# Six-rotor cargo drone for rental fleets

## Who needs it, and why
Rental firms hire drones by the day to building sites, farms and couriers. Each customer is new to the machine, and it comes back wet, muddy and knocked. The firm wants one sturdy aircraft that delivers a parcel where nobody can land.

## What it must do
- Carry 5 kg for 30 minutes on one charge.
- Set the parcel down while staying at least 5 m above the ground, with nobody there to unhook it. The parcel gear must be stowed again within 40 s.
- Come down under control with one motor dead.
- Give the pilot a forward view, and carry lights.

## Limits
- Under 25 kg at take-off with the parcel, to stay in its operating category.
- Rotors turn inside a 2.4 m circle.
- Travels ready-wired in a van bay 1,050 mm square and 600 mm high. One person readies it without tools or loose parts.
- Batteries change without tools.

## Hard use
- Rain and dust: IP65.
- A landing flat along one side of the landing gear, at twice the aircraft's own weight.
- Landing gear that the rental desk can replace.

## Must fit
- The fleet's chargers: 14 lithium cells in series, 58.8 V, 15 A, XT90 plug. Charging in the aircraft takes under three hours.
- Parcels tied in a sling of 4 mm cord.

## Volume and cost
- 1,000 a year.
- Cost to make: under €4,500 without batteries.

## Maker
A drone builder with its own assembly, machining, sheet metal and 3D printing. Regular suppliers cover composites, welding, extrusion, plastics, rubber, castings, circuit boards, motors and batteries.

The designer's answer:

## What 5 kg for half an hour asks

I aim for 17.4 kg ready to fly, so 22.4 kg with the parcel. Each rotor then holds 22.4 × 9.81 / 6 = 36.6 N in hover. Through a 660 mm disc that takes 244 W ideally. Six rotors at 60% overall efficiency draw about 2,500 W, or 48 A at 51.8 V. Half an hour takes 1,250 Wh.

The chargers fix 14 cells. Two 7-cell packs of 30 Ah in series hold 51.8 × 30 = 1,554 Wh, so the flight uses 80%. Each weighs 3.2 kg, which one hand can carry.

The arms are sized for 160 N of lift each, over four times hover.

## Rotors between a 2.4 m circle and a van

Big slow rotors save power. The circle alone would allow 774 mm propellers on a radius of 813 mm. With the same hinges, though, the folded pods would then span about 1,080 mm, and fit the van's bay only at a slant, with 1 mm to spare on each side. At a radius of 700 mm the rotor axes stand 700 mm apart, and 660 mm propellers pass with 40 mm between tips. They sweep 2,060 mm.

Each propeller has two blades on 8 mm pins. The blades swing back along the arm by hand, and spinning pulls them straight.

## Arms that wrap round the body

Fixed arms would measure 1,476 mm across the pods. Detachable arms need power plugs and get lost. Arms that fold down would hang their pods within 30 mm of the floor, and lift would work about the hinge pin.

So the arms fold sideways about vertical pins, 115° clockwise, and each snaps into a clip on its neighbour's hinge. Folded, the aircraft is about 920 mm across. Lift has no moment about a vertical pin.

At the hinge 160 N makes 160 × 0.379 = 61 N m. Beyond the pin, two half pipes close into a 38 mm spigot, and a threaded sleeve screws over it. A lever latch is quicker, but a stranger can leave it half shut. The sleeve needs ten turns and stays captive on the tube. It too can be left part screwed, though a gap then shows. A switch that bars take-off until all six are home isn't in the model yet, and has to be worked out before release.

Inboard, each arm is a 7075 aluminium tube, 32 × 1.5 mm, because bolts and rivets pass through it. At the outer bolt 160 N × 572 mm gives 87 MPa, and about 260 at the hole's edge, against a yield near 500. Outboard, a bought carbon tube saves mass.

## A body that is also the box

Carbon plates with clamped arms need little tooling, but they keep no rain out, so a separate box must be added. At 1,000 a year and this cost target a mould pays. One chassis of glass-filled nylon holds the arms, boards and legs. Its six sockets are bored after moulding, and an aluminium plate ties their tops together. A PC-ABS canopy closes it on foam and lets satellite signals through.

The blades are glass-filled nylon for the same cost reason: renters will break them, and laid-up carbon blades cost more to replace. The hinges' inner halves, motor mounts, hubs and leg sockets are die cast in A380, at 4,000 to 6,000 of each a year, and machined only where they locate or fasten something.

## Batteries below, winch below them

Packs on top would cover the satellite receiver. They slide instead from behind into an aluminium cage hung between the legs. The cage is laser cut and bent, which needs no dedicated tooling. Two thumb screws hold its gate.

A fixed 5 m line would swing under the aircraft for the whole flight, so a winch lowers the hook by 5.5 m. On a 16 mm barrel a single layer of 2 mm line would need about 100 turns and 200 mm of width, more than the 169 mm cage, and a mechanism to lay the line. I choose a barrel only 10 mm wide, 200 mm from its guide sheave. The line then arrives within atan(5/200) = 1.4° of square and lays itself in eleven layers.

Parcel and hook weigh 51 N. With a tenth for friction, the full drum needs 56 × 0.029 = 1.6 N m. The worm gear motor is rated at 2 N m and 90 rpm, and holds the load without a brake.

A powered hook would need wires down the line, or a battery and radio of its own. Mine has a steel jaw that the sling's pull keeps shut. When the parcel stands, the jaw drops open and sheds the sling. The throat is 6 mm wide for the 4 mm cord.

## Legs made to be lost

Two skids stand 496 mm apart on legs splayed 20.5°, all of 18 × 1.5 mm aluminium tube. Twice the aircraft's weight on one skid is 341 N, or 171 N a leg. At the upper rivet hole that makes 171 × 98 mm = 16.7 N m, which is 56 MPa, and about 170 at the hole's edge, against a yield of 240. A side of the gear slides out once the cage is lowered by its four screws and two pinch screws are loosened. The charging socket's leads are soldered, so a holder glued to its leg would make that side bench work. A set screw holds it instead, with its tip in a hole in the leg. Once the screw is backed out, the leg slides 68 mm down through the holder, which stays on the aircraft with its leads.

## Motors and their wires

Each bought outrunner gives 1.5 N m continuously and 3.3 at peak; hover needs about 1 N m, an estimate. With one motor dead, its opposite must idle and four carry 55 N each, at about 1.5 N m. Each arm has its own 30 A fuse, so one fault leaves five rotors powered.

The speed controller sits in the pod under its motor. Only two power leads and a signal pair then pass the hinge, inside the tubes, with 50 mm of slack for the fold. The battery leads enter the body through a sealed grommet, and the charging socket sits on a front leg.

## Building and mending it

Arms are wired and run on the bench, then bonded into the chassis in a jig that keeps the rotor axes upright, and bolted. Landing gear goes on before them; cage, winch, deck and canopy follow, then blades, packs and hook. Blades and packs change in the field. A broken arm is a bench job, as its wires are soldered. A broken root tube costs the chassis.

## Check against the brief

- **5 kg for 30 minutes:** to be tested; 80% of the charge by calculation.
- **Set-down from 5 m:** met, with 5.5 m of line beyond the hanging hook.
- **Unhooking by itself:** to be tested.
- **Stowed in 40 s:** met at rated speed; 44 turns take 29 s.
- **One motor dead:** not shown. Four motors then run at their rating, and because neighbours turn opposite ways, these four can't control tilt and heading separately. The flight controller must give up heading and let the aircraft turn as it comes down, because no other order of spin covers the loss of any one motor. That has to be programmed before it is tested.
- **Forward view and lights:** met, with one camera and two lamps.
- **Under 25 kg:** to be weighed with the sealed parts and the speed controllers' resin; 22.4 kg by estimate without them.
- **2.4 m circle:** met, 2,060 mm.
- **Van bay:** met, about 920 mm across and 527 high.
- **Readied without tools or loose parts:** met with the packs left in, though six sleeves take ten turns each, and no arm folds home until its neighbour is part folded.
- **Batteries without tools:** met.
- **IP65:** missed for the whole aircraft. The body is sealed and to be tested; pods and winch cover only drain. So the speed controllers are potted but for their wire pads, which get silicone once they are soldered. A tethered rubber cap shuts the XT90 socket. The rotor motors need air through them, so they come with windings in resin and sealed bearings, and must prove themselves in dust and spray. The winch motor, the battery packs and the plugs and sockets of both aren't sealed. They must be bought sealed to IP65, which adds cost and mass, and how the sealed ones fit in has still to be worked out.
- **Hard landing:** the legs hold by calculation; moulded fittings and chassis floor are to be tested. A stone under a skid's tip can put four times as much on the nearer leg and bend it. Whether the rental firms accept a lost leg there is still to be asked; if not, the legs need a stronger tube.
- **Replaceable landing gear:** met; the charging side has one more screw to back out, and its leads stay soldered.
- **Chargers:** the socket fits; 30 Ah at 15 A takes two hours plus the final taper, to be tested.
- **4 mm sling:** met.
- **Cost:** not costed, so €4,500 isn't shown; parts, tooling and assembly hours have still to be priced. The moulded chassis and blades, the cast fittings and carbon only in the outer tubes serve it.

The hinge's neck sees an estimated 140 MPa at full load, close to the yield of cast A380, and if it breaks, the aircraft falls. So the outer half of the hinge, which carries it, is machined from 7075, at a higher price: 500 / 140 leaves 3.6 times to yield. It is still tested first.

A safe landing with a tall parcel is missed. The stowed hook's eye is only 146 mm above the ground, so such a parcel must be set down before the aircraft lands. A new pilot may forget that and tip over with rotors turning, so the aircraft needs a sealed height sensor that looks past the parcel, and the flight controller must set the parcel down and move aside before any landing. The sensor's place beyond the parcel's edge, its leads and its socket on the flight controller have still to be worked out.

The model that follows lacks this sensor, the sleeves' switches and the sealed winch motor, packs and plugs, and all of them hold up its release. Next:

1. Load the hinge to 160 N of lift.
2. Fit the sleeves' switches and the height sensor, program the landing and fly it with a tall parcel.
3. Choose the sealed parts, weigh the whole aircraft, then dust and spray it.
4. Swap the charging side at a rental desk.

design.py (build123d, millimetres) builds the pieces and their assembly, and ends with product, the parts list, where each made piece names the folder of its shop programs. Its other words: bodies: what moves as one, the first standing still; joins: how the copies of a body hold; joints: a tree, each at 0 in the pose drawn; stops: copies that meet at the end of a range; couples: gears, screws, belts and cables; followers: pushed along until they touch; cables: drawn only; order: each copy with the way it comes from, and how far; show: about six seconds of the product at work; carries: the load of its use; yearly: how many are made in a year; spec: the ratings, loads, sizes and flows of such a product; drives: what moves each axis; tools: tool points with their payload; balances: it walks, flies, swims or balances; harnesses: wires and cables with their ends, holds and runs, cut to length. Part 1 of 4:

FILE: design.py
"""Six-rotor folding cargo drone for 5 kg, hovering over its parcel."""
from functools import cache
from math import cos, degrees, hypot, pi, radians, sin, sqrt, tan

from build123d import *


# ---- Aircraft. Heights count from the plane of the arm axes; the nose points to -y, arm 1 to +x.
ARM_Z = 910  # that plane over the floor
ARM_COUNT = 6
ARM_STEP, NUMBERS = 360 / ARM_COUNT, range(1, ARM_COUNT + 1)
ROTOR_R = 700
DRAFT = 1  # mouldings
CORE_DRAFT = 0.6  # their ribs and bores
DIE_DRAFT = 2  # die castings

# ---- Chassis and canopy. A quarter of the plan, wall by wall: the way it faces, its distance from the centre.
WALLS = [(0, 143), (45, 120), (10, 127), (60, 143), (40, 127), (90, 156)]
BODY_R, NOSE_Y = WALLS[0][1], -WALLS[-1][1]
RIM_Z, WAIST_Z, BELLY_Z = 23, -14, -28
BELLY_INSETS = [10, 10, 9, 10, 5, 1]
CHASSIS_WALL = 3
FLOOR_Z = BELLY_Z + CHASSIS_WALL
WELL_R = 90  # hexagonal well for the boards
WELL_TOP = 6
SOCKET_W, SOCKET_TOP, RIB = 38, 21, 3  # ribbed arm sockets
SOCKET_RIBS = [92, 104, 116, 128]
ROOT_BOLTS, ROOT_BOSS_TOP, WASHER_T = SOCKET_RIBS[1::2], 22.5, 0.8
ROOT_CORE, ROOT_HOLE = 3.2, 4.1  # the bolts' holes as moulded, and as drilled to fit
LEAD_IN = 0.6  # where a tube enters its socket
PLATE_T, PLATE_RING, PLATE_TAB = 3, (84, 102), (135, 22)  # top plate: its hexagonal ring, inside and outside; a tab's reach and width
LEG_RIBS = [(83.5, 58), (64, 74)]  # where they start
FIN_PITCH = 8
QUARTERS = [(1, 1), (1, -1), (-1, 1), (-1, -1)]
CANOPY_SCREWS = [(sx * x, sy * y) for x, y in [(35, 130), (108, 31)] for sx, sy in QUARTERS]
SEAM, GASKET_T, CANOPY_WALL = 1.5, 2.3, 2.2  # the foam is squeezed by a third
CANOPY_SEAT = RIM_Z + 3  # under the screw heads
CANOPY_EDGE_Z, CANOPY_BEVEL_Z = 35, 47
CANOPY_BEVELS = [12, 12, 12, 3, 3, 8]
CROWN_ALONG = [(-165, 0), (-130, 7), (-90, 16), (-40, 23), (10, 26), (60, 22), (110, 12), (165, 0)]  # y, rise over the shoulders
CROWN_ACROSS = [(0, 1), (18, 0.97), (40, 0.91), (62, 1.02), (71, 0.98), (80, 0.62), (88, 0.2), (97, 0.04), (108, 0), (160, 0)]  # x, share of that rise
CHEEK = [(-95, 25), (-94, 4), (-85, 4), (-68, 25)]  # along its wall, z
MAIN_GROMMET, PORT_GROMMET, WINCH_GROMMET, DATA_GROMMET = (-4, 130), (77, -30), (19, 140), (-24, 142)
GROMMETS = [PORT_GROMMET, WINCH_GROMMET, DATA_GROMMET]
VENT = (-40, -45)  # lets the barometer breathe
NOSE_Z, NOSE_DEPTH, NOSE_WALL = 16, 16, 2
NOSE_BACK = 1.5  # the plate that shuts it
NOSE_OUTLINE = [(31, -15), (40, -11), (45, -3), (41, 9), (34, 15), (22, 15), (21, 18)]
NOSE_BROW = [(20, 11), (18.5, 15.8)]
LAMP_X, LAMP_D, LENS_D = 29, 14, 12
LAMP_SEAT, LENS_SEAT, LAMP_BACK, CAMERA_BACK = 11, 9, -6, -7
NOSE_SCREWS = [(-14, -5), (14, -5)]
NOSE_WAYS, NOSE_WAY_D = [(k * (LAMP_X - 2), -1) for k in (-1, 0, 1)], 9  # for the leads
HATCH_W, HATCH_H, HATCH_Z = 54, 21, -17
HATCH_WINDOW, HATCH_GRIP, HATCH_BARB = (44, 11), 0.3, 0.6
SERVICE_Y, SERVICE_SIZE = NOSE_Y + 7, (24, 12, 2 * (HATCH_Z - FLOOR_Z))  # USB-C socket behind the hatch

# ---- Boards and deck
BOARD_T = 1.6
POWER_BOARD_D, POWER_BOARD_Z = 140, -17
POSTS = [(sx * 15, sy * 26) for sx in (1, -1) for sy in (1, -1)]
POST_H, DECK_T, SPINE_W = 50, 3, 18
DECK_Z = POWER_BOARD_Z + BOARD_T + POST_H
CONTROLLER_W, DAMPER_PITCH, DAMPER_H = 54, 46, 8
CONTROLLER_Z = DECK_Z + DECK_T + DAMPER_H
RECEIVER_Y, RECEIVER_D, RECEIVER_H = -84, 40, 12
RADIO_Y, RADIO_SIZE = 88, (34, 46, 13)
AERIAL_SIZE, AERIAL_AT = (40, 10, 1), (54, 6)  # on the nylon side walls, clear of deck and cage: along the wall, z

# ---- Sockets and wire pads, in their boards' coordinates
VOLTS, ARM_AMPS, PHASE_AMPS = 51.8, 14, 20.5  # at the motors' rated torque; loaded hover takes 8 and 15
OUTLET_R, THROTTLE_R = 46, 57
BATTERY_PADS, BATTERY_HOLE, CHARGE_PADS = [(-11, 60), (3, 60)], 5.5, [(50, -26.4), (50, -33.6)]
CONTROL_SOCKET, MONITOR_SOCKET, NOSE_SOCKET, VIDEO_SOCKET = (31, -5), (31, 13), (0, -58), (0, 37)
WINCH_SOCKET, LIMIT_SOCKET, DATA_SOCKET = (0, 26), (9, 34), (-6, 44.5)
SUPPLY_PADS, PULSE_PADS, PHASE_PADS = [(-26, 3.3), (-26, -3.3)], [(-29.6, -7.3), (-29.2, -9.6)], [(19.6, y) for y in (-13, 0, 13)]
CONTROL_NETS = ["+5V", "GND", "VSENSE", "LAMP", "LOWER", "HOIST", *(f"PWM{n + 1}" for n in range(ARM_COUNT)), "COUNT_A", "COUNT_B", "DOCKED"]
PACK_NETS, SERVICE_NETS = ["CAN_H", "CAN_L", "GND"], ["+5V_USB", "USB_DM", "USB_DP", "GND"]
MONITOR_NETS = [*PACK_NETS, "WINCH_LOAD"]
WINCH_NETS, LIMIT_NETS, WINCH_AMPS, CHARGE_AMPS = ["+5V_WINCH", "GND", "COUNT_A", "COUNT_B", "WINCH_B", "WINCH_A"], ["DOCKED", "GND"], 2.5, 15
VIDEO_NETS, CAMERA_NETS, LAMP_NETS = ["+12V_FLIGHT", "GND", "VIDEO"], ["+12V_NOSE", "GND", "VIDEO"], ["+12V_NOSE", "LAMP_LOW"]
TELEMETRY_NETS, RECEIVER_NETS = ["SBUS", "RADIO_TX", "RADIO_RX", "GND"], ["+5V", "GPS_TX", "GPS_RX", "SCL", "SDA", "GND"]

# ---- Arms. Hinge sizes count from the face of the fork's block.
TUBE_D, ROOT_WALL, OUTER_WALL = 32, 1.5, 1.2
TUBE_SEAT = TUBE_D + 0.1
COLLAR_D, COLLAR_L = 41, 5
ROOT_BUNG_R, WIRE_ASIDE = 146, 8  # the bung keeps the hinge's rain from the root bolts' holes; the wires pass beside the bolts
HINGE_R = 321
FORK_END, BLOCK_L, BLOCK_H, SPIGOT_L = -66, 23, 41, 18
HINGE_D, WIRE_WAY = 38, 28
KNUCKLE_WAY, KNUCKLE_WAY_Y, WEB_Y, WEB_CORE = 20, 3, -6, 11  # in the knuckle the wires pass off centre, beside the lug's channel-shaped web
ROOT_STOP, OUTER_STOP = -25, 6  # where the tubes end in the hinge
FORK_RIVETS_TOP, FORK_RIVETS_SIDE = [-58, -32], [-57, -32]
RIVET_HOLE = 3.3
FORK_GAP, LUG_R, BUSH_D = 25, 8.5, 8
PIN_X, PIN_Y, PIN_D = -9, -24, 6
PIN_L, PIN_SEAT, PIN_BOSS = 35, 4, 5.5  # the pin's shoulder, how deep it sits in the lower lug, and the boss for its thread
PIN_FOOT, PIN_COLLAR = -FORK_GAP / 2 - PIN_SEAT, 2  # 3.5 of full shoulder bear in the upper lug, below the undercut of ISO 7379
LUG_H = FORK_GAP - 2.2
FORK_POCKETS = [(-15, -1.5, 3.5), (1.5, 10, 3.5), (12.5, 18.5, 9.5)]  # from y, to y, depth
FORK_BACK, FORK_FLOOR = 3.2 - BLOCK_L, -15  # x and y to which the fork is milled
KNUCKLE_L, SLEEVE_L, SLEEVE_D = 55, 56, 46
THREAD_FROM, THREAD_PITCH, RELIEF_W, RELIEF_D = 29, 2, 4, 35.2  # M38 x 2
SLEEVE_PLAIN, SLEEVE_TRAVEL, SLEEVE_FLUTES = 26, 20, 36
DOWEL_X = 13
RING_X, RING_BORE, RING_CORD, RING_GROOVE = 22, 35.6, 1.5, 2  # a greased O-ring, squeezed 13%, brakes the sleeve against shaking loose
FOLD = 115
CLIP_Y, CLIP_T, CLIP_FOOT, CLIP_RELIEF, CLIP_THROAT = 24, 12, 3.5, -4.6, 28
CLIP_SCREWS, CLIP_THREAD = [(-17, -14), (-17, 14)], 8  # x, z; depth
CLIP_SKEW = ARM_STEP + 90 - FOLD  # the neighbour's folded tube crosses the clip at this angle
FOLDED = Pos(-HINGE_R, 0) * Rot(0, 0, ARM_STEP) * Pos(HINGE_R + PIN_X, PIN_Y) * Rot(0, 0, -FOLD) * Pos(0, -PIN_Y)
CLIP_X = FOLDED.position.X + (FOLDED.position.Y - CLIP_Y) * tan(radians(CLIP_SKEW))
CLIP_HEEL, CLIP_ROOT = (2.8 - BLOCK_L - CLIP_X) * cos(radians(CLIP_SKEW)), -43
CLIP_PLACE = Plane((CLIP_X, CLIP_Y, 0), x_dir=(cos(radians(CLIP_SKEW)), sin(radians(CLIP_SKEW)), 0), z_dir=(-sin(radians(CLIP_SKEW)), cos(radians(CLIP_SKEW)), 0)).location

# ---- Pods. Sizes count from the rotor axis.
POD_D, POD_TOP, POD_BOTTOM, POD_WALL, POD_DECK = 76, 8, -11, 2.5, 3
CLAMP_END, CLAMP_ROOT, TUBE_END = -79, -42, -45
CLAMP_D, CLAMP_W, CLAMP_GAP, CLAMP_FLANGE = 36, 50, 0.5, 6
CLAMP_RIBS = [-77, -62, -46]
CLAMP_SCREWS = [(x, y) for x in (-70, -53) for y in (-20.7, 20.7)]
CLAMP_SEAT = -4  # under the screw heads
PEG_X = -62  # clocks the pod on its tube
NECK_WAY, NECK_BLEND = 26, 35
GATE_LAND = POD_D / 2 - 0.1  # a narrow flat where the gate is trimmed
BUNG_X, BUNG_D, BUNG_T, BUNG_HOLE, BUNG_HOLE_Z = -58, 30.5, 6, 9, -5.5
COVER_D, COVER_BOTTOM, COVER_WALL = 66, -17.5, 1.5
DRAIN_X, DRAIN_D = -10, 2
ESC_D, ESC_FLAT, ESC_Z = 66, 23, -1  # the board hangs with its parts downward
COVER_SCREWS = [(27 * cos(radians(a)), 27 * sin(radians(a))) for a in (60, 120, 240, 300)]
COVER_SEAT = ESC_Z - BOARD_T - 2
HEAT_PAD_X, HEAT_PAD_SIZE = 15.5, (13, 36, 1.5)  # behind the six switches
LEAD_X, LEAD_SLOT, LEAD_PITCH, LEAD_D = 31.2, (4, 12), 4, 2.9  # the motor's leads pass the deck here
SEAL_SIZE, SEAL_T, SEAL_SEAT = (7.4, 15.4), 1.5, 1.2  # the motor squeezes their seal by a fifth
MOTOR_H, MOTOR_PCD, STATOR_D, STATOR_Z, STATOR_H = 28, 32, 68, 7, 15
SLOTS, MAGNETS, BACK_IRON = 24, 28, 2  # the last is the bell's steel wall behind the magnets
MOTOR_BEARINGS = [2, 17]  # two 6800 bearings
MOTOR_SCREWS = [(MOTOR_PCD / 2 * cos(radians(a)), MOTOR_PCD / 2 * sin(radians(a))) for a in (45, 135, 225, 315)]

# ---- Propellers. Heights count from the top of the bell.
PIVOT_R, HUB_H, STRAP_T, ROOT_D, ROOT_T, SHIM_T = 31, 8.3, 3, 20, 9, 0.5
PIVOT_D, PIVOT_L, PIVOT_GRIP, PIVOT_SEAT = 8, 20, 0.02, 2.3  # each blade turns on an ISO 8733 pin that is pressed into the hub and seated in the strap
PILOT_D, PILOT_H, HUB_STOCK = 10.02, 3, 0.4  # on the motor's shaft; stock on the hub's seat
WAVE_GAP, WAVE_FREE, WAVE_T = 0.7, 1.05, 0.2  # a wave spring of 110 N a mm gives each blade its friction
STRAP_Z, STRAP_SEAT, BOLT_SEAT = HUB_H + ROOT_T + 2 * SHIM_T + WAVE_GAP, 1.5, 4
PIVOT_FOOT = STRAP_Z + PIVOT_SEAT - PIVOT_L  # the press stops on the hub's posts; the pin's length tolerance falls into the open bore under it
HUB_SCREWS = [(x, y) for x in (-14, 14) for y in (-7, 7)]
# From the pivot outward: distance, leading edge, trailing edge, pitch angle, thickness, share of aerofoil in the section
# Twist and camber are those of a 26 x 7.5 inch propeller
BLADE = [(0, 8, 8, 0, 7.4, 0), (13, 8, 8, 0, 6.6, 0), (36, 18, 16, 9, 4.8, 0.7), (62, 28, 25, 13, 4.4, 1), (100, 27, 24, 11, 4, 1),
         (170, 22, 20, 8.5, 3.2, 1), (240, 17, 16, 6.5, 2.4, 1), (287, 13, 12.5, 5.5, 1.9, 1), (299, 10, 11, 5.5, 1.6, 1)]
BLADE_SECTIONS, TRAILING_EDGE, BLADE_SWING = 25, 0.9, 117

# ---- Landing gear. Lengths along a leg count from the chassis' underside.
LEG_D, LEG_WALL, SPLAY, LEG_Y = 18, 1.5, 20.5, 66
LEG_SEAT, FITTING_D = LEG_D + 0.1, 23
SKID_X, SKID_Z, SKID_L = 248, -441, 418
LEG_SPAN = (BELLY_Z - SKID_Z) / cos(radians(SPLAY))
HIP_X = SKID_X - LEG_SPAN * sin(radians(SPLAY))
LEG_TOP, LEG_FOOT, HIP_L, HIP_T = 8, 13, 36, 6
HIP_SCREWS = [(-13, 0), (4, -16), (4, 16)]
PINCH = (-13.5, -30)
RAIL_AT, BRACE_AT = 168.4, 322
RAIL_RIVET = 6  # over the rail's origin
TEE_H, TEE_L, TEE_RIVET = 36, 34, 26
CAP_D, CAP_L, CAP_END = 26, 36, 4
HOLDER_AT, HOLDER_H, HOLDER_FRONT, PORT_X = 56, 38, -32, 19.5
PORT_SIZE = (11, 20, 22)  # XT90 panel socket
PORT_TIE_X, PORT_TIE_D = -16, 4  # the stalk that ties the socket's cap to the holder, from the socket's middle
HOLDER_SCREW = (13.5, -12)  # y, z of its outer end; its tip stands in the leg's wall

# ---- Battery cage
CAGE_Z, CAGE_FLOOR_T = -194.5, 3  # top of its floor
CAGE_W, CAGE_H, CAGE_BEVEL, CAGE_T = 169, 114, 8, 1.2
CAGE_FRONT, CAGE_BACK, FLOOR_BACK, TAIL_END = -113, 110, 142, 252
CAGE_FLANGE = 16
EAR_X, LEDGE_X = 134, 129
SLOT_W, SLOT_PITCH, SLOT_L, SLOT_BRIDGE = 6, 17.3, 38, 5
HOOD_SCREWS = [(sx * 74, y) for sx in (1, -1) for y in (-92, 0, 98)]
FRONT_SCREWS = [(x, CAGE_FRONT + 10.5) for x in (-55, 0, 55)]
ROOF_SCREWS = [(x, CAGE_FRONT + 17) for x in (-31, 31)]
PACK_SIZE, PAD_SIZE = (77, 215, 104), (130, 30, 5)
PACK_GAP = (CAGE_W - 2 * CAGE_T - 2 * PACK_SIZE[0]) / 3
RUNNER_SIZE, RUNNER_Y, RUNNERS_X = (200, 12, 4), 5, (-59, -32, 32, 59)  # the packs slide on hard strips, clear of the screws' tips
DIVIDER_H, DIVIDER_TABS, DIVIDER_TAB_L = 20, (-55, 65), 20
PACK_X, PACK_SOCKET_Z, PACK_DATA_X, PACK_LOOP_Z = (PACK_SIZE[0] + PACK_GAP) / 2, 80, -28, 60
GATE_Y, GATE_H, GATE_T = PACK_SIZE[1] / 2 + PACK_GAP, 56, 3
GATE_SCREWS = [(-60, 130), (60, 130)]

# ---- Winch, under the cage
WINCH_TOP = CAGE_Z - CAGE_FLOOR_T
DRUM_Y, DRUM_DROP, DRUM_D, DRUM_W, DRUM_FLANGE = 208, 38.5, 16, 10, 74  # narrow, deep and far from the sheave, so that the line lays itself from flange to flange
CHEEKS, CHEEK_T = (-28.5, 28.5), 3  # inner faces of the two brackets
SHEAVE_D, SHEAVE_DROP, LINE_D, LAYERS, DEAD_LAYERS = 14, 10.5, 2, 11, 2
SHEAVE_Y, COIL_D = (SHEAVE_D + LINE_D) / 2, DRUM_D + 2 * LAYERS * LINE_D  # the flanges stand three and a half lines over the last layer
HOIST, PAYOUT = 193, 5500  # line that winds in, to the limit switch, and out from where the hook hangs
DOCK_DROP, DOCK_W, DOCK_T, DOCK_BORE, DOCK_FLARE = 21, 18, 6, 6, 4  # fairlead, and the hook's seat 0.8 past the switch
DOCK_SCREWS, DOCK_THREAD = (-5.5, 5.5), 8
SWITCH_X, SWITCH_HEAD, PLUNGER_TIP, PLUNGER_STROKE = 10.5, 6, 12.7, 2.8
GRUB_X = 23
BRACKET_Y, BRACKET_FOOT = (-DOCK_W / 2, DRUM_Y + 29), 15
BRACKET_SCREWS = [(8.5, y) for y in (30, FLOOR_BACK + 6, BRACKET_Y[1] - 7)]  # from the cheek, y
GEARBOX_SCREWS = [(x, y) for x in (-35, 13) for y in (-15, 15)]
CASE_X, CASE_Y, CASE_DEPTH, CASE_WALL, CASE_TAB = (-42, 70), (-13, TAIL_END - 2), 79, 2, 3
CASE_BROW, CASE_KNEE = 29, 162  # its floor slopes from this depth at the front to this y
CASE_DRAIN, CASE_DRAIN_D = (0, CASE_KNEE + 8), 5  # at the foot of that slope, which stays lowest in forward flight
CASE_SCREWS = [(x, y) for x in (CASE_X[0] - 5, CASE_X[1] + 5) for y in (46, TAIL_END - 26)]
LEAD_NOTCH_Y = TAIL_END - 11
SWITCH_LEAD_X, MOTOR_LEAD_X = CHEEKS[1] - 3.5, 52  # the leads run forward under the bracket's foot, and under the floor

# ---- Hook and parcel
HOOK_Z, DISC_D, DISC_H, STEM_D = -481, 126, 26, 25  # underside of the disc
HOOK_L, HOOK_NOSE_R, SWIVEL_H, HOOK_EYE, THROAT_W = 32, 9, 38, -20, 6
CAP_LOCK_Z = 6  # a set screw locks the cap on its stud
JAW_T, JAW_SLOT, JAW_PIN_D, JAW_PIN_GRIP, JAW_PIN_Z, JAW_OPEN = 6, 6.4, 4, 0.02, -6, 35
PARCEL_SIZE, PARCEL_TURN, SLING_AT, SLING_D = (505, 390, 255), 22, (125, 95), 4
CARTON_WALL = 7
TAPE_W, TAPE_DOWN, TAPE_T = 32, 50, 0.15


# ---- Features that many pieces share
X, Y, Z = Vector(1, 0, 0), Vector(0, 1, 0), Vector(0, 0, 1)
CUT = Mode.SUBTRACT
ON_BASE = (Align.CENTER, Align.CENTER, Align.MIN)


def slope(angle):
    return tan(radians(angle))


def pin(at, way, d, length, draft=0, mode=Mode.ADD):
    """A round boss or hole in the part that is being built; it narrows by the draft."""
    plane = Plane(at, z_dir=way)
    add(Solid.make_cone(d / 2, d / 2 - length * slope(draft), length, plane) if draft else Solid.make_cylinder(d / 2, length, plane), mode=mode)


def ring(points, plane=Plane.XY):
    return Wire.make_polygon([plane.from_local_coords(p) for p in points])


def shrunk(points, by):
    """A polygon with every side moved inward."""
    corners = [Vector(p) for p in points]
    turn = 1 if sum(a.cross(b).Z for a, b in zip(corners, corners[1:] + corners[:1])) > 0 else -1
    normals = [Z.cross(b - a).normalized() * turn for a, b in zip(corners, corners[1:] + corners[:1])]
    return [tuple(p + (m + n) * (by / (1 + m.dot(n))))[:2] for p, m, n in zip(corners, normals[-1:] + normals, normals)]


def oblong(x0, x1, y0, y1):
    return [(x0, y0), (x1, y0), (x1, y1), (x0, y1)]


def both_sides(half):
    return half + [(-x, y) for x, y in reversed(half)]


def faceted(rows):
    """A solid with flat sides through polygons whose sides are parallel."""
    sides = [[a[k - 1], a[k], b[k], b[k - 1]] for a, b in zip(rows, rows[1:]) for k in range(len(a))]
    return Solid(Shell([Face(Wire.make_polygon(p)) for p in [rows[0], rows[-1], *sides]])).fix()


def prism(points, plane, height, draft=0, back=0):
    """A polygon drawn out from its plane, and back from it, with draft both ways."""
    levels = [-back, 0, height] if back and draft else [-back, height]
    return faceted([[plane.from_local_coords((*p, z)) for p in shrunk(points, abs(z) * slope(draft))] for z in levels])


def pad(points, plane, height, draft=0, back=0, mode=Mode.ADD):
    add(prism(points, plane, height, draft, back), mode=mode)


def turned(profile, mode=Mode.ADD):
    """A profile of (radius, z) revolved about z."""
    revolve(Face(ring(profile, Plane.XZ)), Axis.Z, mode=mode)


def level(z):
    return Plane.XY.offset(z)


def blend(rows, x):
    """The row at x, on smooth curves that pass through the rows and never overshoot them."""
    rates = [[(v - u) / (b[0] - a[0]) for u, v in zip(a, b)] for a, b in zip(rows, rows[1:])]
    slopes = [rates[0], *([2 * p * q / (p + q) if p * q > 0 else 0 for p, q in zip(a, b)] for a, b in zip(rates, rates[1:])), rates[-1]]
    k = max(i for i, row in enumerate(rows[:-1]) if row[0] <= x or i == 0)
    h = rows[k + 1][0] - rows[k][0]
    t = (x - rows[k][0]) / h
    return [(1 + 2 * t) * (1 - t) ** 2 * a + t * (1 - t) ** 2 * h * p + t * t * (3 - 2 * t) * b + t * t * (t - 1) * h * q
            for a, b, p, q in zip(rows[k], rows[k + 1], slopes[k], slopes[k + 1])][1:]


def bent(outside, t, plane):
    """The section of a sheet that is bent along an open line of outside corners, with an inside radius of one thickness."""
    corners = [Vector(p) for p in outside]
    turn = 1 if (corners[1] - corners[0]).cross(corners[2] - corners[1]).Z > 0 else -1
    first, last = (Z.cross(b - a).normalized() * turn * t for a, b in (corners[:2], corners[-2:]))
    inside = [corners[0] + first, *shrunk(outside, t)[1:-1], corners[-1] + last]
    with BuildSketch(plane) as section:
        with BuildLine():
            FilletPolyline(*corners, radius=2 * t)
            FilletPolyline(*inside, radius=t)
            Line(corners[0], inside[0])
            Line(corners[-1], inside[-1])
        make_face()
    return section.sketch


def slot_field(width, height, plane):
    """Staggered slots at 45 degrees that fill a rectangle about the plane's origin."""
    half_w, half_h, period = (width - SLOT_W) / 2, (height - SLOT_W) / 2, (SLOT_L + SLOT_BRIDGE) / sqrt(2)
    run, count = (SLOT_L - SLOT_W) / sqrt(2), int((half_w + half_h) / SLOT_PITCH)
    slots = []
    for row in range(-count, count + 1):
        for k in range(-5, 6):
            start = (k + row % 3 / 3) * period
            low, high = max(start, -half_h, row * SLOT_PITCH - half_w), min(start + run, half_h, row * SLOT_PITCH + half_w)
            if high - low > 2:
                with BuildSketch(plane) as slot:
                    with Locations((row * SLOT_PITCH - (low + high) / 2, (low + high) / 2)):
                        SlotCenterToCenter((high - low) * sqrt(2), SLOT_W, rotation=-45)
                slots += slot.sketch.faces()
    return slots


# ---- Body
def plan(z, inset=0, more=(0,) * len(WALLS)):
    """The corners of the body at a height, with all walls moved in by inset and each by more."""
    lines = [(radians(a), d - inset - m) for (a, d), m in zip(WALLS, more)]
    quarter = [((d * sin(b) - e * sin(a)) / sin(b - a), (e * cos(a) - d * cos(b)) / sin(b - a)) for (a, d), (b, e) in zip(lines, lines[1:])]
    half = both_sides(quarter)
    return [Vector(x, y, z) for x, y in half] + [Vector(-x, -y, z) for x, y in half]


def hull(wall=0, top=RIM_Z):
    """The chassis' outer body, or the room inside a wall."""
    return faceted([plan(BELLY_Z + wall, wall, BELLY_INSETS), plan(WAIST_Z + wall / 2, wall + (RIM_Z - WAIST_Z) * slope(DRAFT)), plan(top, wall)])


def hip_holes():
    return [(s * (HIP_X + x), leg + y) for s in (1, -1) for leg in (-LEG_Y, LEG_Y) for x, y in HIP_SCREWS]


def rib(outline, top):
    pad(outline, level(top), FLOOR_Z - 1 - top, -CORE_DRAFT)


def arm_socket():
    """A ribbed box that is bored for the root tube, with its side of the well"""
    with BuildPart() as socket:
        rib(oblong(WELL_R + 0.5, BODY_R + 5, -SOCKET_W / 2, SOCKET_W / 2), SOCKET_TOP)
        for near, far in zip(SOCKET_RIBS, [*SOCKET_RIBS[1:], BODY_R + 12]):
            pad(oblong(near + RIB / 2, far - RIB / 2, RIB - SOCKET_W / 2 - 1, SOCKET_W / 2 - RIB + 1), level(SOCKET_TOP), -60, CORE_DRAFT, mode=CUT)
        for r in ROOT_BOLTS:
            pin((r, 0, SOCKET_TOP), -Z, 10, SOCKET_TOP - FLOOR_Z + 1, -CORE_DRAFT)
            pin((r, 0, SOCKET_TOP), Z, 9.6, ROOT_BOSS_TOP - SOCKET_TOP, 3)
        for s in (1, -1):
            rib(oblong(WELL_R + 0.8, WELL_R + 2.5, s * (SOCKET_W / 2 - 1), s * (WELL_R + 2.1) * slope(30)), WELL_TOP)
    return socket.part


@cache
def chassis_moulding():
    with BuildPart() as ribs:
        with PolarLocations(0, ARM_COUNT):
            add(arm_socket())
        for x, y in LEG_RIBS:
            for sx, sy in QUARTERS:
                rib(oblong(sx * x, sx * BODY_R, sy * y - 1, sy * y + 1), WAIST_Z + 6)
        back = SERVICE_Y + SERVICE_SIZE[1] + 0.2
        rib(oblong(-SERVICE_SIZE[0] / 2, SERVICE_SIZE[0] / 2, back, back + 2), WAIST_Z)  # takes the push on the service socket
        add(hull(CHASSIS_WALL / 2), mode=Mode.INTERSECT)
    with BuildPart() as chassis:
        add(hull())
        with PolarLocations(0, ARM_COUNT), GridLocations(0, FIN_PITCH, 1, 5):  # fins under each arm
            pad(oblong(BODY_R - 11, BODY_R - 1.2, -1.5, 1.5), level(WAIST_Z), BELLY_Z + 1 - WAIST_Z, DRAFT)
        add(hull(CHASSIS_WALL, RIM_Z + 1), mode=CUT)
        add(ribs.part)
        with Locations(CANOPY_SCREWS):
            pin((0, 0, RIM_Z), -Z, 8.5, RIM_Z - FLOOR_Z + 1, -DRAFT)
            pin((0, 0, RIM_Z), -Z, 4, 7.5, mode=CUT)
            pin((0, 0, BELLY_Z), Z, 6, RIM_Z - BELLY_Z - 10, DRAFT, CUT)
        with Locations(POSTS):
            pin((0, 0, POWER_BOARD_Z), -Z, 8.5, POWER_BOARD_Z - FLOOR_Z + 1, -DRAFT)
            pin((0, 0, POWER_BOARD_Z), -Z, 4, 7.5, mode=CUT)
        with PolarLocations(0, ARM_COUNT), Locations([(r, 0) for r in ROOT_BOLTS]):
            for way in (Z, -Z):
                pin((0, 0, 0), way, ROOT_CORE, 30, -CORE_DRAFT, CUT)
        with Locations(hip_holes()):
            pin((0, 0, BELLY_Z), Z, 4.5, CHASSIS_WALL, mode=CUT)
        pin((*MAIN_GROMMET, BELLY_Z), Z, 20, CHASSIS_WALL, mode=CUT)
        pin((*VENT, BELLY_Z), Z, 4, CHASSIS_WALL, mode=CUT)
        with Locations(GROMMETS):
            pin((0, 0, BELLY_Z), Z, 12, CHASSIS_WALL, mode=CUT)
        add(nose_openings(), mode=CUT)
    return chassis.part


@cache
def nose_openings():
    """Ways through the chassis' front wall for wires, screws and the hatch"""
    with BuildPart() as openings:
        for x, z in NOSE_WAYS:
            pin((x, NOSE_Y - 1, NOSE_Z + z), Y, NOSE_WAY_D, 7, DRAFT)
        for x, z in NOSE_SCREWS:
            pin((x, NOSE_Y - 1, NOSE_Z + z), Y, 3.4, 7)
        pad(oblong(-HATCH_WINDOW[0] / 2, HATCH_WINDOW[0] / 2, HATCH_Z - HATCH_WINDOW[1] / 2, HATCH_Z + HATCH_WINDOW[1] / 2), Plane.XZ.offset(-NOSE_Y), -6, CORE_DRAFT)
        add(hull(CHASSIS_WALL, RIM_Z + 1), mode=CUT)
    return openings.part


def root_bolts():
    return [(r * cos(radians(ARM_STEP * k)), r * sin(radians(ARM_STEP * k))) for k in range(ARM_COUNT) for r in ROOT_BOLTS]


def make_chassis():
    with BuildPart() as chassis:
        add(chassis_moulding())
        with PolarLocations(0, ARM_COUNT):
            pin((WELL_R - 2, 0, 0), X, TUBE_SEAT, BODY_R - WELL_R + 8, mode=CUT)
            pin((BODY_R, 0, 0), -X, TUBE_SEAT + 4 * LEAD_IN, 3 * LEAD_IN, 45, CUT)
        with Locations(root_bolts()):
            Hole(ROOT_HOLE / 2)
    return chassis.part


def make_top_plate():
    """Ties the tops of the six sockets together, so that it and the floor carry the arms' moments as a couple"""
    (inside, outside), (reach, width) = PLATE_RING, PLATE_TAB
    with BuildPart() as plate:
        with BuildSketch():
            RegularPolygon(outside, ARM_COUNT, major_radius=False)
            with PolarLocations(reach / 2, ARM_COUNT):
                Rectangle(reach, width)
            RegularPolygon(inside, ARM_COUNT, major_radius=False, mode=CUT)
            fillet(vertices(), 6)
            with Locations(root_bolts()):
                Circle(ROOT_HOLE / 2, mode=CUT)
        extrude(amount=PLATE_T)
    return plate.part


def canopy_height(x, y):
    return 47 - 9 * (x / BODY_R) ** 2 - 7 * (y / NOSE_Y) ** 2 + blend(CROWN_ACROSS, abs(x))[0] * blend(CROWN_ALONG, y)[0]


@cache
def canopy_body(wall=0, bottom=RIM_Z + SEAM):
    """The canopy's outer body, or the room inside a wall: a faceted skirt under a lofted crown."""
    def top(x, y):
        steep = hypot(canopy_height(x + 2, y) - canopy_height(x - 2, y), canopy_height(x, y + 2) - canopy_height(x, y - 2)) / 4
        return Vector(x, y, canopy_height(x, y) - wall * hypot(1, steep))
    sections = []
    for y in range(-165, 166, 30):
        points = [top(x, y) for x in range(-152, 153, 8)]
        base = Wire.make_polygon([points[-1], (152, y, -50), (-152, y, -50), points[0]], close=False)
        sections.append(Wire([Edge.make_spline(points, parameters=list(range(len(points)))), *base.edges()]))
    lap = [0, 0, 0, 0, 0 if wall else -2.1, 0]  # the cheeks lap over the chassis
    bevels = [a + b for a, b in zip(lap, CANOPY_BEVELS)]
    lean = lambda z: wall + (z - RIM_Z - SEAM) * slope(DRAFT)
    skirt = faceted([plan(bottom, lean(bottom), lap), plan(CANOPY_EDGE_Z - wall / 2, lean(CANOPY_EDGE_Z - wall / 2), lap), plan(CANOPY_BEVEL_Z - wall / 2, wall, bevels), plan(90, wall + 4, bevels)])
    return (skirt & Solid.make_loft(sections)).solid()


def make_canopy():
    with BuildPart() as canopy:
        add(canopy_body())
        add(canopy_cheeks())
        add(canopy_body(CANOPY_WALL, RIM_Z), mode=CUT)
        for x, y in CANOPY_SCREWS:
            add(Solid.make_cone(5, 5.7, 40, Plane((x, y, RIM_Z))) & canopy_body(CANOPY_WALL / 2, RIM_Z - 1))
        with Locations(CANOPY_SCREWS):
            pin((0, 0, CANOPY_SEAT), Z, 6, 40, -CORE_DRAFT, CUT)
            pin((0, 0, RIM_Z), Z, 3.4, 4, mode=CUT)
    return canopy.part


def canopy_cheeks():
    """The two points of the skirt that reach down beside the nose."""
    angle, distance = WALLS[4]
    cheeks = []
    for s in (1, -1):
        out = Vector(s * cos(radians(angle)), -sin(radians(angle)))
        along = Z.cross(out) * s
        face = lambda gap, lean: [out * (distance + gap + lean * (RIM_Z + SEAM - z)) + along * u + Z * z for u, z in CHEEK]
        cheeks.append(faceted([face(0.3, slope(DRAFT)), face(2.1, slope(DRAFT))]))
    return cheeks


def make_gasket():
    with BuildPart() as gasket:
        extrude(Face(Wire.make_polygon(plan(0, 0.1)), [Wire.make_polygon(plan(0, 3.6))]), GASKET_T, dir=Z)
    return gasket.part


def make_nose_housing():
    """z points forward from the chassis."""
    face = NOSE_DEPTH - NOSE_WALL
    with BuildPart() as nose:
        pad(both_sides(NOSE_OUTLINE), Plane.XY, NOSE_DEPTH, 3)
        chamfer(nose.edges().group_by(Axis.Z)[-1], 1)
        pad(both_sides(NOSE_BROW), level(NOSE_DEPTH), 0.8, 20)
        pad(shrunk(both_sides(NOSE_OUTLINE), NOSE_WALL), Plane.XY, face, 3, mode=CUT)
        pin((0, 0, face + 1), -Z, 20, face + 1 - LENS_SEAT, DRAFT)
        pin((0, 0, NOSE_DEPTH), -Z, 17, 4, 10, CUT)
        pin((0, 0, 0), Z, LENS_D + 0.1, NOSE_DEPTH, mode=CUT)
        with Locations((-LAMP_X, 0), (LAMP_X, 0)):
            pin((0, 0, face + 1), -Z, LAMP_D + 4, face + 1 - LAMP_SEAT, DRAFT)
            pin((0, 0, LAMP_SEAT), Z, LAMP_D + 0.1, NOSE_DEPTH, -CORE_DRAFT, CUT)
        with Locations(NOSE_SCREWS):
            pin((0, 0, 0), Z, 6.2, face + 1, -CORE_DRAFT)
            pin((0, 0, 0), Z, 2.4, face - 0.5, CORE_DRAFT, CUT)
        split(bisect_by=level(NOSE_BACK), keep=Keep.TOP)
    return nose.part


NOSE_BACK_HOLES = [(p, NOSE_WAY_D) for p in NOSE_WAYS] + [(p, 3.4) for p in NOSE_SCREWS]


def make_nose_back():
    """Bonded on the housing's rim, which is wider than the chassis' front"""
    with BuildPart() as back:
        pad(both_sides(NOSE_OUTLINE), Plane.XY, NOSE_BACK)
        for p, d in NOSE_BACK_HOLES:
            pin((*p, 0), Z, d, NOSE_BACK, mode=CUT)
    return back.part


def make_nose_hatch():
    """A rubber plug over the service socket; z points forward."""
    w, h = (size / 2 + HATCH_GRIP for size in HATCH_WINDOW)
    rim, neck = oblong(-w, w, -h, h), CHASSIS_WALL + 0.1
    with BuildPart() as hatch:
        with BuildSketch():
            RectangleRounded(HATCH_W, HATCH_H, 2.5)
        extrude(amount=1.6)
        pad(rim, Plane.XY, -neck)
        pad(shrunk(rim, -HATCH_BARB), level(-neck), -2, 30)
        pad(shrunk(rim, 2), level(-neck - 2), neck + 2, DRAFT, mode=CUT)
    return hatch.part


def make_deck():  # aluminium plate
    with BuildPart() as deck:
        with BuildSketch():
            RectangleRounded(CONTROLLER_W + 2, 62, 6)
            Rectangle(SPINE_W, RADIO_Y - RECEIVER_Y)
            with Locations((0, RECEIVER_Y)):
                Circle(RECEIVER_D / 2)
            with Locations((0, RADIO_Y)):
                RectangleRounded(*RADIO_SIZE[:2], 4)
            fillet([corner for corner in vertices() if abs(abs(corner.X) - SPINE_W / 2) < 0.01], 3)
            with Locations(POSTS):
                Circle(1.7, mode=CUT)
            with GridLocations(DAMPER_PITCH, DAMPER_PITCH, 2, 2):
                Circle(1.5, mode=CUT)  # M3
            Circle(13, mode=CUT)
        extrude(amount=DECK_T)
    return deck.part


def make_power_board():
    with BuildPart() as board:
        Cylinder(POWER_BOARD_D / 2, BOARD_T, align=ON_BASE)
        for places, d in ((POSTS, 3.2), (BATTERY_PADS, BATTERY_HOLE), (CHARGE_PADS, 3)):
            with Locations(places):
                Hole(d / 2)
    return board.part


def make_flight_controller():
    with BuildPart() as board:
        with BuildSketch():
            RectangleRounded(CONTROLLER_W, CONTROLLER_W, 3)
            with GridLocations(DAMPER_PITCH, DAMPER_PITCH, 2, 2):
                Circle(1.6, mode=CUT)
        extrude(amount=BOARD_T)
    return board.part


# ---- Arms
ROOT_L = HINGE_R + ROOT_STOP - WELL_R
OUTER_L = ROTOR_R + TUBE_END - HINGE_R - OUTER_STOP
FORK_RIVETS = [(x, way, HINGE_D / 2) for ways, xs in (((Z, -Z), FORK_RIVETS_TOP), ((Y, -Y), FORK_RIVETS_SIDE)) for way in ways for x in xs]  # x, outward, seat


def make_root_tube():
    with BuildPart() as tube:
        pin((0, 0, 0), X, TUBE_D, ROOT_L)
        chamfer(tube.edges().sort_by(Axis.X)[0], LEAD_IN)
        pin((0, 0, 0), X, TUBE_D - 2 * ROOT_WALL, ROOT_L, mode=CUT)
        for r in ROOT_BOLTS:
            pin((r - WELL_R, 0, -TUBE_D), Z, 4.2, 2 * TUBE_D, mode=CUT)
        for x, way, _ in FORK_RIVETS:
            pin((HINGE_R + x - WELL_R, 0, 0), way, RIVET_HOLE, TUBE_D, mode=CUT)
    return tube.part


def make_outer_tube():
    with BuildPart() as tube:
        pin((0, 0, 0), X, TUBE_D, OUTER_L)
        pin((0, 0, 0), X, TUBE_D - 2 * OUTER_WALL, OUTER_L, mode=CUT)
        pin((DOWEL_X - OUTER_STOP, 0, 0), -Y, 3, TUBE_D, mode=CUT)
        pin((OUTER_L + PEG_X - TUBE_END, 0, 0), -Z, 4.2, TUBE_D, mode=CUT)
    return tube.part


def make_arm_collar():
    with BuildPart() as collar:
        turned([(TUBE_D / 2 - 0.6, 0), (COLLAR_D / 2, 0), (COLLAR_D / 2 - 0.2, COLLAR_L - 1), (COLLAR_D / 2 - 1.2, COLLAR_L), (TUBE_D / 2 - 0.6, COLLAR_L)])
    return collar.part


def half_space(side):
    """All on one side of the upright plane through the arm's axis, with draft from the parting."""
    return prism(oblong(-100, 100, 0, side * 100), Plane.XY, 40, -DRAFT, 40)


def fork_slot():
    """The room between the fork's lugs, as cast."""
    return prism(oblong(4 - BLOCK_L, 1, 1.2 - FORK_GAP / 2, FORK_GAP / 2 - 1.2), Plane.XZ, 40, -DRAFT)


def fork_hollow():
    """Cores the block out behind the clip"""
    return prism(oblong(3.5 - BLOCK_L, -3.5, -8.5, 8.5), Plane.XZ.offset(-17), -8, -3)


@cache
def fork_casting():
    lug_y = PIN_Y - LUG_R - 0.5
    with BuildPart() as spigot:
        pin((-1, 0, 0), X, HINGE_D, SPIGOT_L + 1)
        add(half_space(-1), mode=CUT)
        pad(oblong(SPIGOT_L, 40, -30, 30), Plane.XY, 30, -DRAFT, 30, CUT)
    with BuildPart() as fork:
        pad([(-BLOCK_L, CLIP_Y), (-BLOCK_L, -19), (-17, lug_y + 3), (-13, lug_y), (-4, lug_y), (0, lug_y + 4), (0, CLIP_Y)], Plane.XY, BLOCK_H / 2, DRAFT, BLOCK_H / 2)
        pin((FORK_END, 0, 0), X, HINGE_D, 1 - FORK_END - BLOCK_L)
        add([fork_slot(), fork_hollow()], mode=CUT)
        add(spigot.part)
        for s in (1, -1):
            pin((sum(FORK_RIVETS_TOP) / 2, 0, s * 16), Z * s, 12, 4.5, 10)  # boss between the rivets
            for y0, y1, deep in FORK_POCKETS:
                pad(oblong(3 - BLOCK_L, -3, y0, y1), level(s * BLOCK_H / 2), -s * deep, 3, mode=CUT)
        pin((PIN_X, PIN_Y, BLOCK_H / 2), Z, 15.6, PIN_COLLAR, 5)
        pin((PIN_X, PIN_Y, PIN_FOOT + PIN_L - 0.3), Z, 10.8, 6, -4, CUT)
        pin((PIN_X, PIN_Y, -BLOCK_H / 2), -Z, 11, PIN_BOSS, 5)
        pin((PIN_X, PIN_Y, -BLOCK_H / 2 - PIN_BOSS), Z, 3.6, 7, 3, CUT)
        add(fork_cores(), mode=CUT)
    return fork.part


def fork_cores():
    """The two side cores that meet in the fork's bore; they leave stock in the tube's seat."""
    along = lambda x, way, d, length: Solid.make_cone(d / 2, d / 2 + length * slope(DRAFT), length, Plane((x, 0, 0), z_dir=way))
    return [along(ROOT_STOP - 0.5, -X, TUBE_D - 2, 45), along(ROOT_STOP - 0.5, X, WIRE_WAY, OUTER_STOP - ROOT_STOP + 2) + along(OUTER_STOP - 0.5, X, TUBE_SEAT + 0.1, 20)]


def make_hinge_fork():
    with BuildPart() as fork:
        add(fork_casting())
        pin((ROOT_STOP, 0, 0), -X, TUBE_SEAT, 45, mode=CUT)
        with BuildSketch(Plane.XZ.offset(-FORK_FLOOR)):
            with Locations((FORK_BACK, 0)):
                RectangleRounded(40, FORK_GAP, 3, align=(Align.MIN, Align.CENTER))
        extrude(amount=40, mode=CUT)
        pin((PIN_X, PIN_Y, PIN_FOOT), Z, PIN_D, BLOCK_H, mode=CUT)
        pin((PIN_X, PIN_Y, 0), -Z, 5, BLOCK_H, mode=CUT)  # M5
        for x, way, _ in FORK_RIVETS:
            pin((x, 0, 0), way, RIVET_HOLE, HINGE_D, mode=CUT)
        for x, z in CLIP_SCREWS:
            pin((x, CLIP_Y, z), -Y, 3, CLIP_THREAD, mode=CUT)  # M3
    return fork.part

def make_hinge_knuckle():
    """Machined from the solid, because its neck carries too much for a casting."""
    r, web = HINGE_D / 2, LUG_H / 2 - 0.6
    with BuildPart() as neck:  # passes under the sleeve's rim
        pin((-2, 0, 0), X, HINGE_D - 0.2, 4)
        pad(oblong(-3, 3, -HINGE_D, WEB_Y), Plane.XY, web, back=web, mode=Mode.INTERSECT)
    with BuildPart() as knuckle:
        pin((0.3, 0, 0), X, HINGE_D, KNUCKLE_L - 0.3)
        pad(oblong(-10, SPIGOT_L + 0.3, -0.1, 30), Plane.XY, 30, back=30, mode=CUT)
        pin((PIN_X, PIN_Y, -LUG_H / 2), Z, 2 * LUG_R, LUG_H)
        pad([(PIN_X - 6.5, PIN_Y + 4), (PIN_X + 6, PIN_Y - 1), (-0.4, PIN_Y - 1), (-0.4, WEB_Y), (-4, WEB_Y)], Plane.XY, web, back=web)
        add(neck.part)
        pin((-20, KNUCKLE_WAY_Y, 0), X, KNUCKLE_WAY, 30, mode=CUT)
        pin((-20, WEB_Y - 3, 0), X, WEB_CORE, 30, mode=CUT)
        pin((OUTER_STOP, 0, 0), X, TUBE_SEAT, KNUCKLE_L, mode=CUT)
        revolve(Face(ring(oblong(THREAD_FROM - RELIEF_W, THREAD_FROM, RELIEF_D / 2, r + 1))), Axis.X, mode=CUT)
        revolve(Face(ring([(KNUCKLE_L - 2.3, r + 1), (KNUCKLE_L + 1, r + 1), (KNUCKLE_L + 1, r - 2.3)])), Axis.X, mode=CUT)
        pin((KNUCKLE_L, 0, 0), -X, TUBE_SEAT + 0.8, 1, 45, CUT)
        pin((PIN_X, PIN_Y, -LUG_H), Z, BUSH_D, 2 * LUG_H, mode=CUT)
        revolve(Face(ring(oblong(RING_X - RING_GROOVE / 2, RING_X + RING_GROOVE / 2, RING_BORE / 2, r + 1))), Axis.X, mode=CUT)
        pin((DOWEL_X, 0, 0), -Y, 3, HINGE_D, mode=CUT)
    return knuckle.part


SLEEVE_BORE, SLEEVE_CORE, SLEEVE_STEP = HINGE_D + 0.2, HINGE_D - THREAD_PITCH, 42


@cache
def sleeve_moulding():
    r = SLEEVE_D / 2
    with BuildPart() as sleeve:
        turned([(SLEEVE_BORE / 2 - 0.2, 0), (r, 0), (r - 0.4, 24), (r - 1.2, SLEEVE_STEP), (r - 1.7, SLEEVE_STEP + 0.5), (r - 1.9, SLEEVE_L - 1), (r - 2.7, SLEEVE_L),
                (SLEEVE_CORE / 2 - 0.5, SLEEVE_L), (SLEEVE_CORE / 2 - 0.2, SLEEVE_PLAIN - 0.3), (SLEEVE_BORE / 2 - 0.5, SLEEVE_PLAIN - 1.3)])
        with PolarLocations(0, SLEEVE_FLUTES):
            add(faceted([[Vector(r - deep, 0, z), Vector(r + 1, -1 - deep, z), Vector(r + 1, 1 + deep, z)] for z, deep in ((6, 0.7), (SLEEVE_STEP + 1, 1.65))]), mode=CUT)
    return sleeve.part


def make_lock_sleeve():
    with BuildPart() as sleeve:
        add(sleeve_moulding())
        turned([(0, 0), (SLEEVE_BORE / 2 + 0.6, 0), (SLEEVE_BORE / 2, 0.6), (SLEEVE_BORE / 2, SLEEVE_PLAIN), (HINGE_D / 2, SLEEVE_PLAIN), (HINGE_D / 2, SLEEVE_L), (0, SLEEVE_L)], CUT)
    return sleeve.part


def clip_point(u, z, height):
    """A point of the clip's profile at a height over its back; z of the piece runs along the tube that it holds."""
    return Vector(u, z, (height - u * sin(radians(CLIP_SKEW))) / cos(radians(CLIP_SKEW)))


def clip_holes():
    return [CLIP_PLACE.inverse() * Plane((x, CLIP_Y + CLIP_FOOT, z), z_dir=-Y).location for x, z in CLIP_SCREWS]


@cache
def clip_moulding():
    def layer(points, low, high, draft, mode=Mode.ADD):
        add(faceted([[clip_point(*p, h) for p in shrunk(points, (h - low) * slope(draft))] for h in (low, high)]), mode=mode)
    mirrored = lambda half: half + [(u, -z) for u, z in reversed(half)]
    with BuildPart() as clip:
        layer(mirrored([(CLIP_HEEL, 19.5), (CLIP_ROOT + 1, 19.5)]), 0, CLIP_FOOT, 2)
        layer(mirrored([(CLIP_ROOT, 20), (-38, 20), (-28, 13), (-18, 13), (-11, 17.5), (-2, 19.6), (6, 19), (11, 21.5), (13, 19)]), 0, CLIP_T, 2)
        pin((0, 0, -15), Z, TUBE_D - 0.3, 50, -CORE_DRAFT, CUT)
        layer(mirrored([(0, CLIP_THROAT / 2), (8.2, CLIP_THROAT / 2), (14.5, 19.3)]), -1, CLIP_T + 1, -DRAFT, CUT)
        split(bisect_by=level(CLIP_RELIEF), keep=Keep.TOP)  # the lips clear the pod's clamp
        for s in (1, -1):
            layer([(-18.3, s * 3), (-12, s * 14.2), (-18.3, s * 10.6)], CLIP_T, 2.5, -2, CUT)
        for u0, u1, z0, z1 in [(-41, -36, 17.5, 16), (-34.5, -28, 15, 10.8), (-26.5, -19.5, 10.6, 10.6)]:  # the lattice
            for k in range(-2, 2):
                layer([(u0, k * z0 / 2 + 0.7), (u1, k * z1 / 2 + 0.7), (u1, (k + 1) * z1 / 2 - 0.7), (u0, (k + 1) * z0 / 2 - 0.7)], CLIP_T, 2.5, -2, CUT)
    return clip.part


def make_arm_clip():
    with BuildPart() as clip:
        add(clip_moulding())
        with Locations(clip_holes()):
            pin((0, 0, -0.5), Z, 3.4, CLIP_FOOT + 1, mode=CUT)
    return clip.part


# ---- Pods
def tube_bed():
    return Solid.make_cylinder(TUBE_D / 2, 100, Plane((0, 0, 0), z_dir=-X)) & prism(oblong(-110, TUBE_END + 0.6, -CLAMP_W, CLAMP_W), Plane.XY, TUBE_D, DIE_DRAFT, TUBE_D)


def lead_outline(size):
    w, l = size
    return oblong(-w / 2, w / 2, -l / 2, l / 2)


def saddle(side):
    """Half of the ribbed clamp with its flanges, above or below the arm's axis."""
    with BuildPart() as half:
        rise = lambda x: [(x - 2, CLAMP_D / 2), (x - 1.6, CLAMP_D / 2 + 1.3), (x + 1.6, CLAMP_D / 2 + 1.3), (x + 2, CLAMP_D / 2)]
        outline = [(CLAMP_END, 0), *[p for x in CLAMP_RIBS for p in rise(x)], (CLAMP_ROOT + 2, CLAMP_D / 2), (CLAMP_ROOT + 2, 0)]
        revolve(Face(ring(outline)), Axis.X)
        pad(oblong(CLAMP_END + 0.4, CLAMP_ROOT + side * 0.6, -CLAMP_W, CLAMP_W), Plane.XY, side * CLAMP_D, 1.5, mode=Mode.INTERSECT)
        pad(oblong(CLAMP_END + 3, CLAMP_ROOT - 4, -CLAMP_W / 2, CLAMP_W / 2), Plane.XY, side * (CLAMP_FLANGE + (side < 0)), DIE_DRAFT)
    return half.part


@cache
def mount_casting():
    height = POD_TOP - POD_BOTTOM
    with BuildPart() as bay:  # for the speed controller
        pin((0, 0, POD_BOTTOM), Z, POD_D - 2 * POD_WALL + 0.6, height - POD_DECK, DIE_DRAFT)
        fillet(bay.edges().sort_by(Axis.Z)[-1], 1.5)
    aside = CLAMP_W / 2 + NECK_BLEND
    with BuildPart() as neck:  # flows from the round housing into the clamp's flanges
        pad(oblong(CLAMP_ROOT, -23, -30, 30), Plane.XY, POD_TOP - 0.5, DRAFT, -POD_BOTTOM)
        for s in (1, -1):
            for way in (Z, -Z):
                pin((CLAMP_ROOT + 1, s * aside, 0), way, 2 * NECK_BLEND, height, -DRAFT, CUT)
    with BuildPart() as mount:
        turned([(0, POD_BOTTOM), *((POD_D / 2 + 0.15 - abs(z) * slope(DRAFT), z) for z in (POD_BOTTOM, 0, POD_TOP)), (0, POD_TOP)])
        add(neck.part)
        pad(oblong(GATE_LAND, POD_D, -10, 10), Plane.XY, height, -DRAFT, height, CUT)
        add(saddle(1))
        pad(oblong(CLAMP_ROOT - 6, -26, 0.3 - CLAMP_W / 2, CLAMP_W / 2 - 0.3), Plane.XY, CLAMP_FLANGE - 1, DIE_DRAFT)
        add(tube_bed(), mode=CUT)
        add(bay.part, mode=CUT)
        pad(oblong(TUBE_END - 1, -25, -NECK_WAY / 2, NECK_WAY / 2), level(POD_BOTTOM), height - POD_DECK, DIE_DRAFT, mode=CUT)
        for s in (1, -1):
            pad([(CLAMP_ROOT + 2, s * 15), (-35, s * 15), (-30.5, s * 23), (CLAMP_ROOT + 2, s * 23)], level(POD_BOTTOM), height - 4, DIE_DRAFT, mode=CUT)
        with Locations(COVER_SCREWS):
            pin((0, 0, ESC_Z), Z, 6.5, POD_TOP - 1 - ESC_Z, -3)
        w, l, t = HEAT_PAD_SIZE
        near, far, (x, y), room = HEAT_PAD_X - w / 2 + 0.7, HEAT_PAD_X + w / 2 - 0.7, MOTOR_SCREWS[0], 4.5
        half = [(far, l / 2), (near, l / 2), (near, y + room), (x + room, y + room), (x + room, y - room), (near, y - room)]  # notched for the motor's screws
        pad(half + [(u, -v) for u, v in reversed(half)], level(ESC_Z + t - 0.3), 6, -3)
        with Locations((LEAD_X, 0, POD_TOP - SEAL_SEAT)):
            pad(lead_outline(LEAD_SLOT), Plane.XY, -POD_DECK, -3, mode=CUT)
            pad(shrunk(lead_outline(SEAL_SIZE), -0.3), Plane.XY, POD_DECK, -5, mode=CUT)
    return mount.part


def make_motor_mount():
    with BuildPart() as mount:
        add(mount_casting())
        with Locations(MOTOR_SCREWS):
            Hole(2.2)
        with Locations(COVER_SCREWS + CLAMP_SCREWS):
            Hole(1.5)  # M3
    return mount.part


def cap_notch():
    return prism(oblong(TUBE_END - 1, -25, 2 - NECK_WAY / 2, NECK_WAY / 2 - 2), Plane.XY, POD_BOTTOM + 1, 4)


def make_clamp_cap():
    with BuildPart() as cap:
        add(saddle(-1))
        split(bisect_by=level(-CLAMP_GAP), keep=Keep.BOTTOM)
        add(tube_bed(), mode=CUT)
        add(cap_notch(), mode=CUT)
        pin((PEG_X, 0, -TUBE_D / 2 - 0.5), Z, 4, 1.9, 5)
        with Locations(CLAMP_SCREWS):
            pin((0, 0, CLAMP_SEAT), -Z, 5.9, 10, -3, CUT)
            pin((0, 0, CLAMP_SEAT), Z, 3.3, 4, -3, CUT)
    return cap.part


def make_pod_cover():
    r, bay = COVER_D / 2, POD_D / 2 - POD_WALL
    with BuildPart() as cover:
        turned([(0, COVER_BOTTOM), (r - 1.3, COVER_BOTTOM), (r - 0.3, COVER_BOTTOM + 1), (r, POD_BOTTOM), (bay - 0.1, POD_BOTTOM), (bay, POD_BOTTOM + COVER_WALL),
                (r - COVER_WALL, POD_BOTTOM + COVER_WALL), (r - COVER_WALL - 0.4, COVER_BOTTOM + COVER_WALL), (0, COVER_BOTTOM + COVER_WALL)])
        pad(oblong(CLAMP_ROOT, -r, 0.3 - NECK_WAY / 2, NECK_WAY / 2 - 0.3), level(POD_BOTTOM + COVER_WALL), -COVER_WALL, DRAFT)
        wells = [Plane(p, x_dir=p, z_dir=Z).location for p in COVER_SCREWS]
        with Locations(wells):
            pad(oblong(0, 4.8, -4.1, 4.1), level(COVER_BOTTOM + 1), COVER_SEAT - COVER_BOTTOM + 0.2, DRAFT)
        with Locations(COVER_SCREWS):
            pin((0, 0, COVER_SEAT + 1.2), -Z, 8.6, COVER_SEAT - COVER_BOTTOM + 0.4, -DRAFT)
            pin((0, 0, ESC_Z - BOARD_T), -Z, 7, 1, -DRAFT)
            pin((0, 0, COVER_SEAT), -Z, 5.9, 15, -DRAFT, CUT)
            pin((0, 0, COVER_SEAT), Z, 3.4, 3, mode=CUT)
        with Locations(wells):  # the screws' wells open through the rim
            pad(oblong(0, 8, -2.8, 2.8), level(POD_BOTTOM), -8, -DRAFT, mode=CUT)
        pin((DRAIN_X, 0, COVER_BOTTOM), Z, DRAIN_D, COVER_WALL, mode=CUT)
    return cover.part


def make_speed_controller():
    with BuildPart() as board:
        Cylinder(ESC_D / 2, BOARD_T, align=ON_BASE)
        split(bisect_by=Plane.YZ.offset(ESC_FLAT), keep=Keep.BOTTOM)
        with Locations(COVER_SCREWS):
            Hole(1.6)
    return board.part


def make_wire_bung():  # threaded on the arm's wires and filled with sealant before it is pushed into the tube
    with BuildPart() as bung:
        pin((0, 0, 0), Z, BUNG_D, BUNG_T)
        pin((0, BUNG_HOLE_Z, 0), Z, BUNG_HOLE, BUNG_T, mode=CUT)
    return bung.part


def make_lead_seal():  # keeps the rain that runs through the motor out of the pod
    with BuildPart() as seal:
        pad(lead_outline(SEAL_SIZE), Plane.XY, SEAL_T)
        with GridLocations(0, LEAD_PITCH, 1, 3):
            Hole(LEAD_D / 2)
    return seal.part


def make_heat_pad():
    with BuildPart() as heat_pad:
        Box(*HEAT_PAD_SIZE, align=ON_BASE)
    return heat_pad.part


# ---- Propellers
@cache
def hub_casting():
    base = (0, 0, -HUB_STOCK)
    with BuildPart() as hub:
        pad(both_sides([(19, -11), (PIVOT_R, -7), (PIVOT_R, 7), (19, 11)]), level(-HUB_STOCK), 3.5 + HUB_STOCK, 3)
        pin(base, Z, 18, 6.5 + HUB_STOCK, 3)
        pin((0, 0, 0), Z, 6, STRAP_Z, DIE_DRAFT)
        with Locations((-PIVOT_R, 0), (PIVOT_R, 0)):
            pin(base, Z, 16, HUB_H + HUB_STOCK, DIE_DRAFT)
            pin((0, 0, HUB_H), -Z, PIVOT_D - 0.8, HUB_H + HUB_STOCK, DIE_DRAFT, CUT)
        with Locations(HUB_SCREWS):
            pin((0, 0, 0), Z, 7, STRAP_Z, 1.5)
        pin(base, Z, PILOT_D - 0.8, PILOT_H, DIE_DRAFT, CUT)
    return hub.part


def make_hub():
    """Seat, pilot and pivots are cut in one set-up, so that the propeller runs true."""
    with BuildPart() as hub:
        add(hub_casting())
        split(bisect_by=Plane.XY, keep=Keep.TOP)
        pin((0, 0, 0), Z, PILOT_D, PILOT_H, mode=CUT)
        with Locations((-PIVOT_R, 0), (PIVOT_R, 0)):
            Hole((PIVOT_D - PIVOT_GRIP) / 2)
        with Locations(HUB_SCREWS):
            Hole(1.6)
    return hub.part


@cache
def strap_casting():
    with BuildPart() as strap:
        pad(both_sides([(5, -5.5), (14, -8), (PIVOT_R, -6), (PIVOT_R, 6), (14, 8), (5, 5.5)]), Plane.XY, STRAP_T, 3)
        pin((0, 0, 0), Z, 10, STRAP_T + 1.5, 5)
        with Locations(HUB_SCREWS):
            pin((0, 0, 0), Z, 7.5, STRAP_SEAT, 3)
            pin((0, 0, STRAP_SEAT), Z, 6.4, STRAP_T, -5, CUT)
        with Locations((-PIVOT_R, 0), (PIVOT_R, 0)):
            pin((0, 0, 0), Z, 16.5, STRAP_T + 2, 5)
            pin((0, 0, BOLT_SEAT), Z, 10.4, 3, -5, CUT)
            pin((0, 0, 0), Z, 4.6, BOLT_SEAT, -3, CUT)
    return strap.part


def make_hub_strap():
    with BuildPart() as strap:
        add(strap_casting())
        with Locations((-PIVOT_R, 0), (PIVOT_R, 0)):
            Hole(2.75)
            pin((0, 0, 0), Z, PIVOT_D + 0.1, PIVOT_SEAT, mode=CUT)
        with Locations(HUB_SCREWS):
            Hole(1.6)
    return strap.part
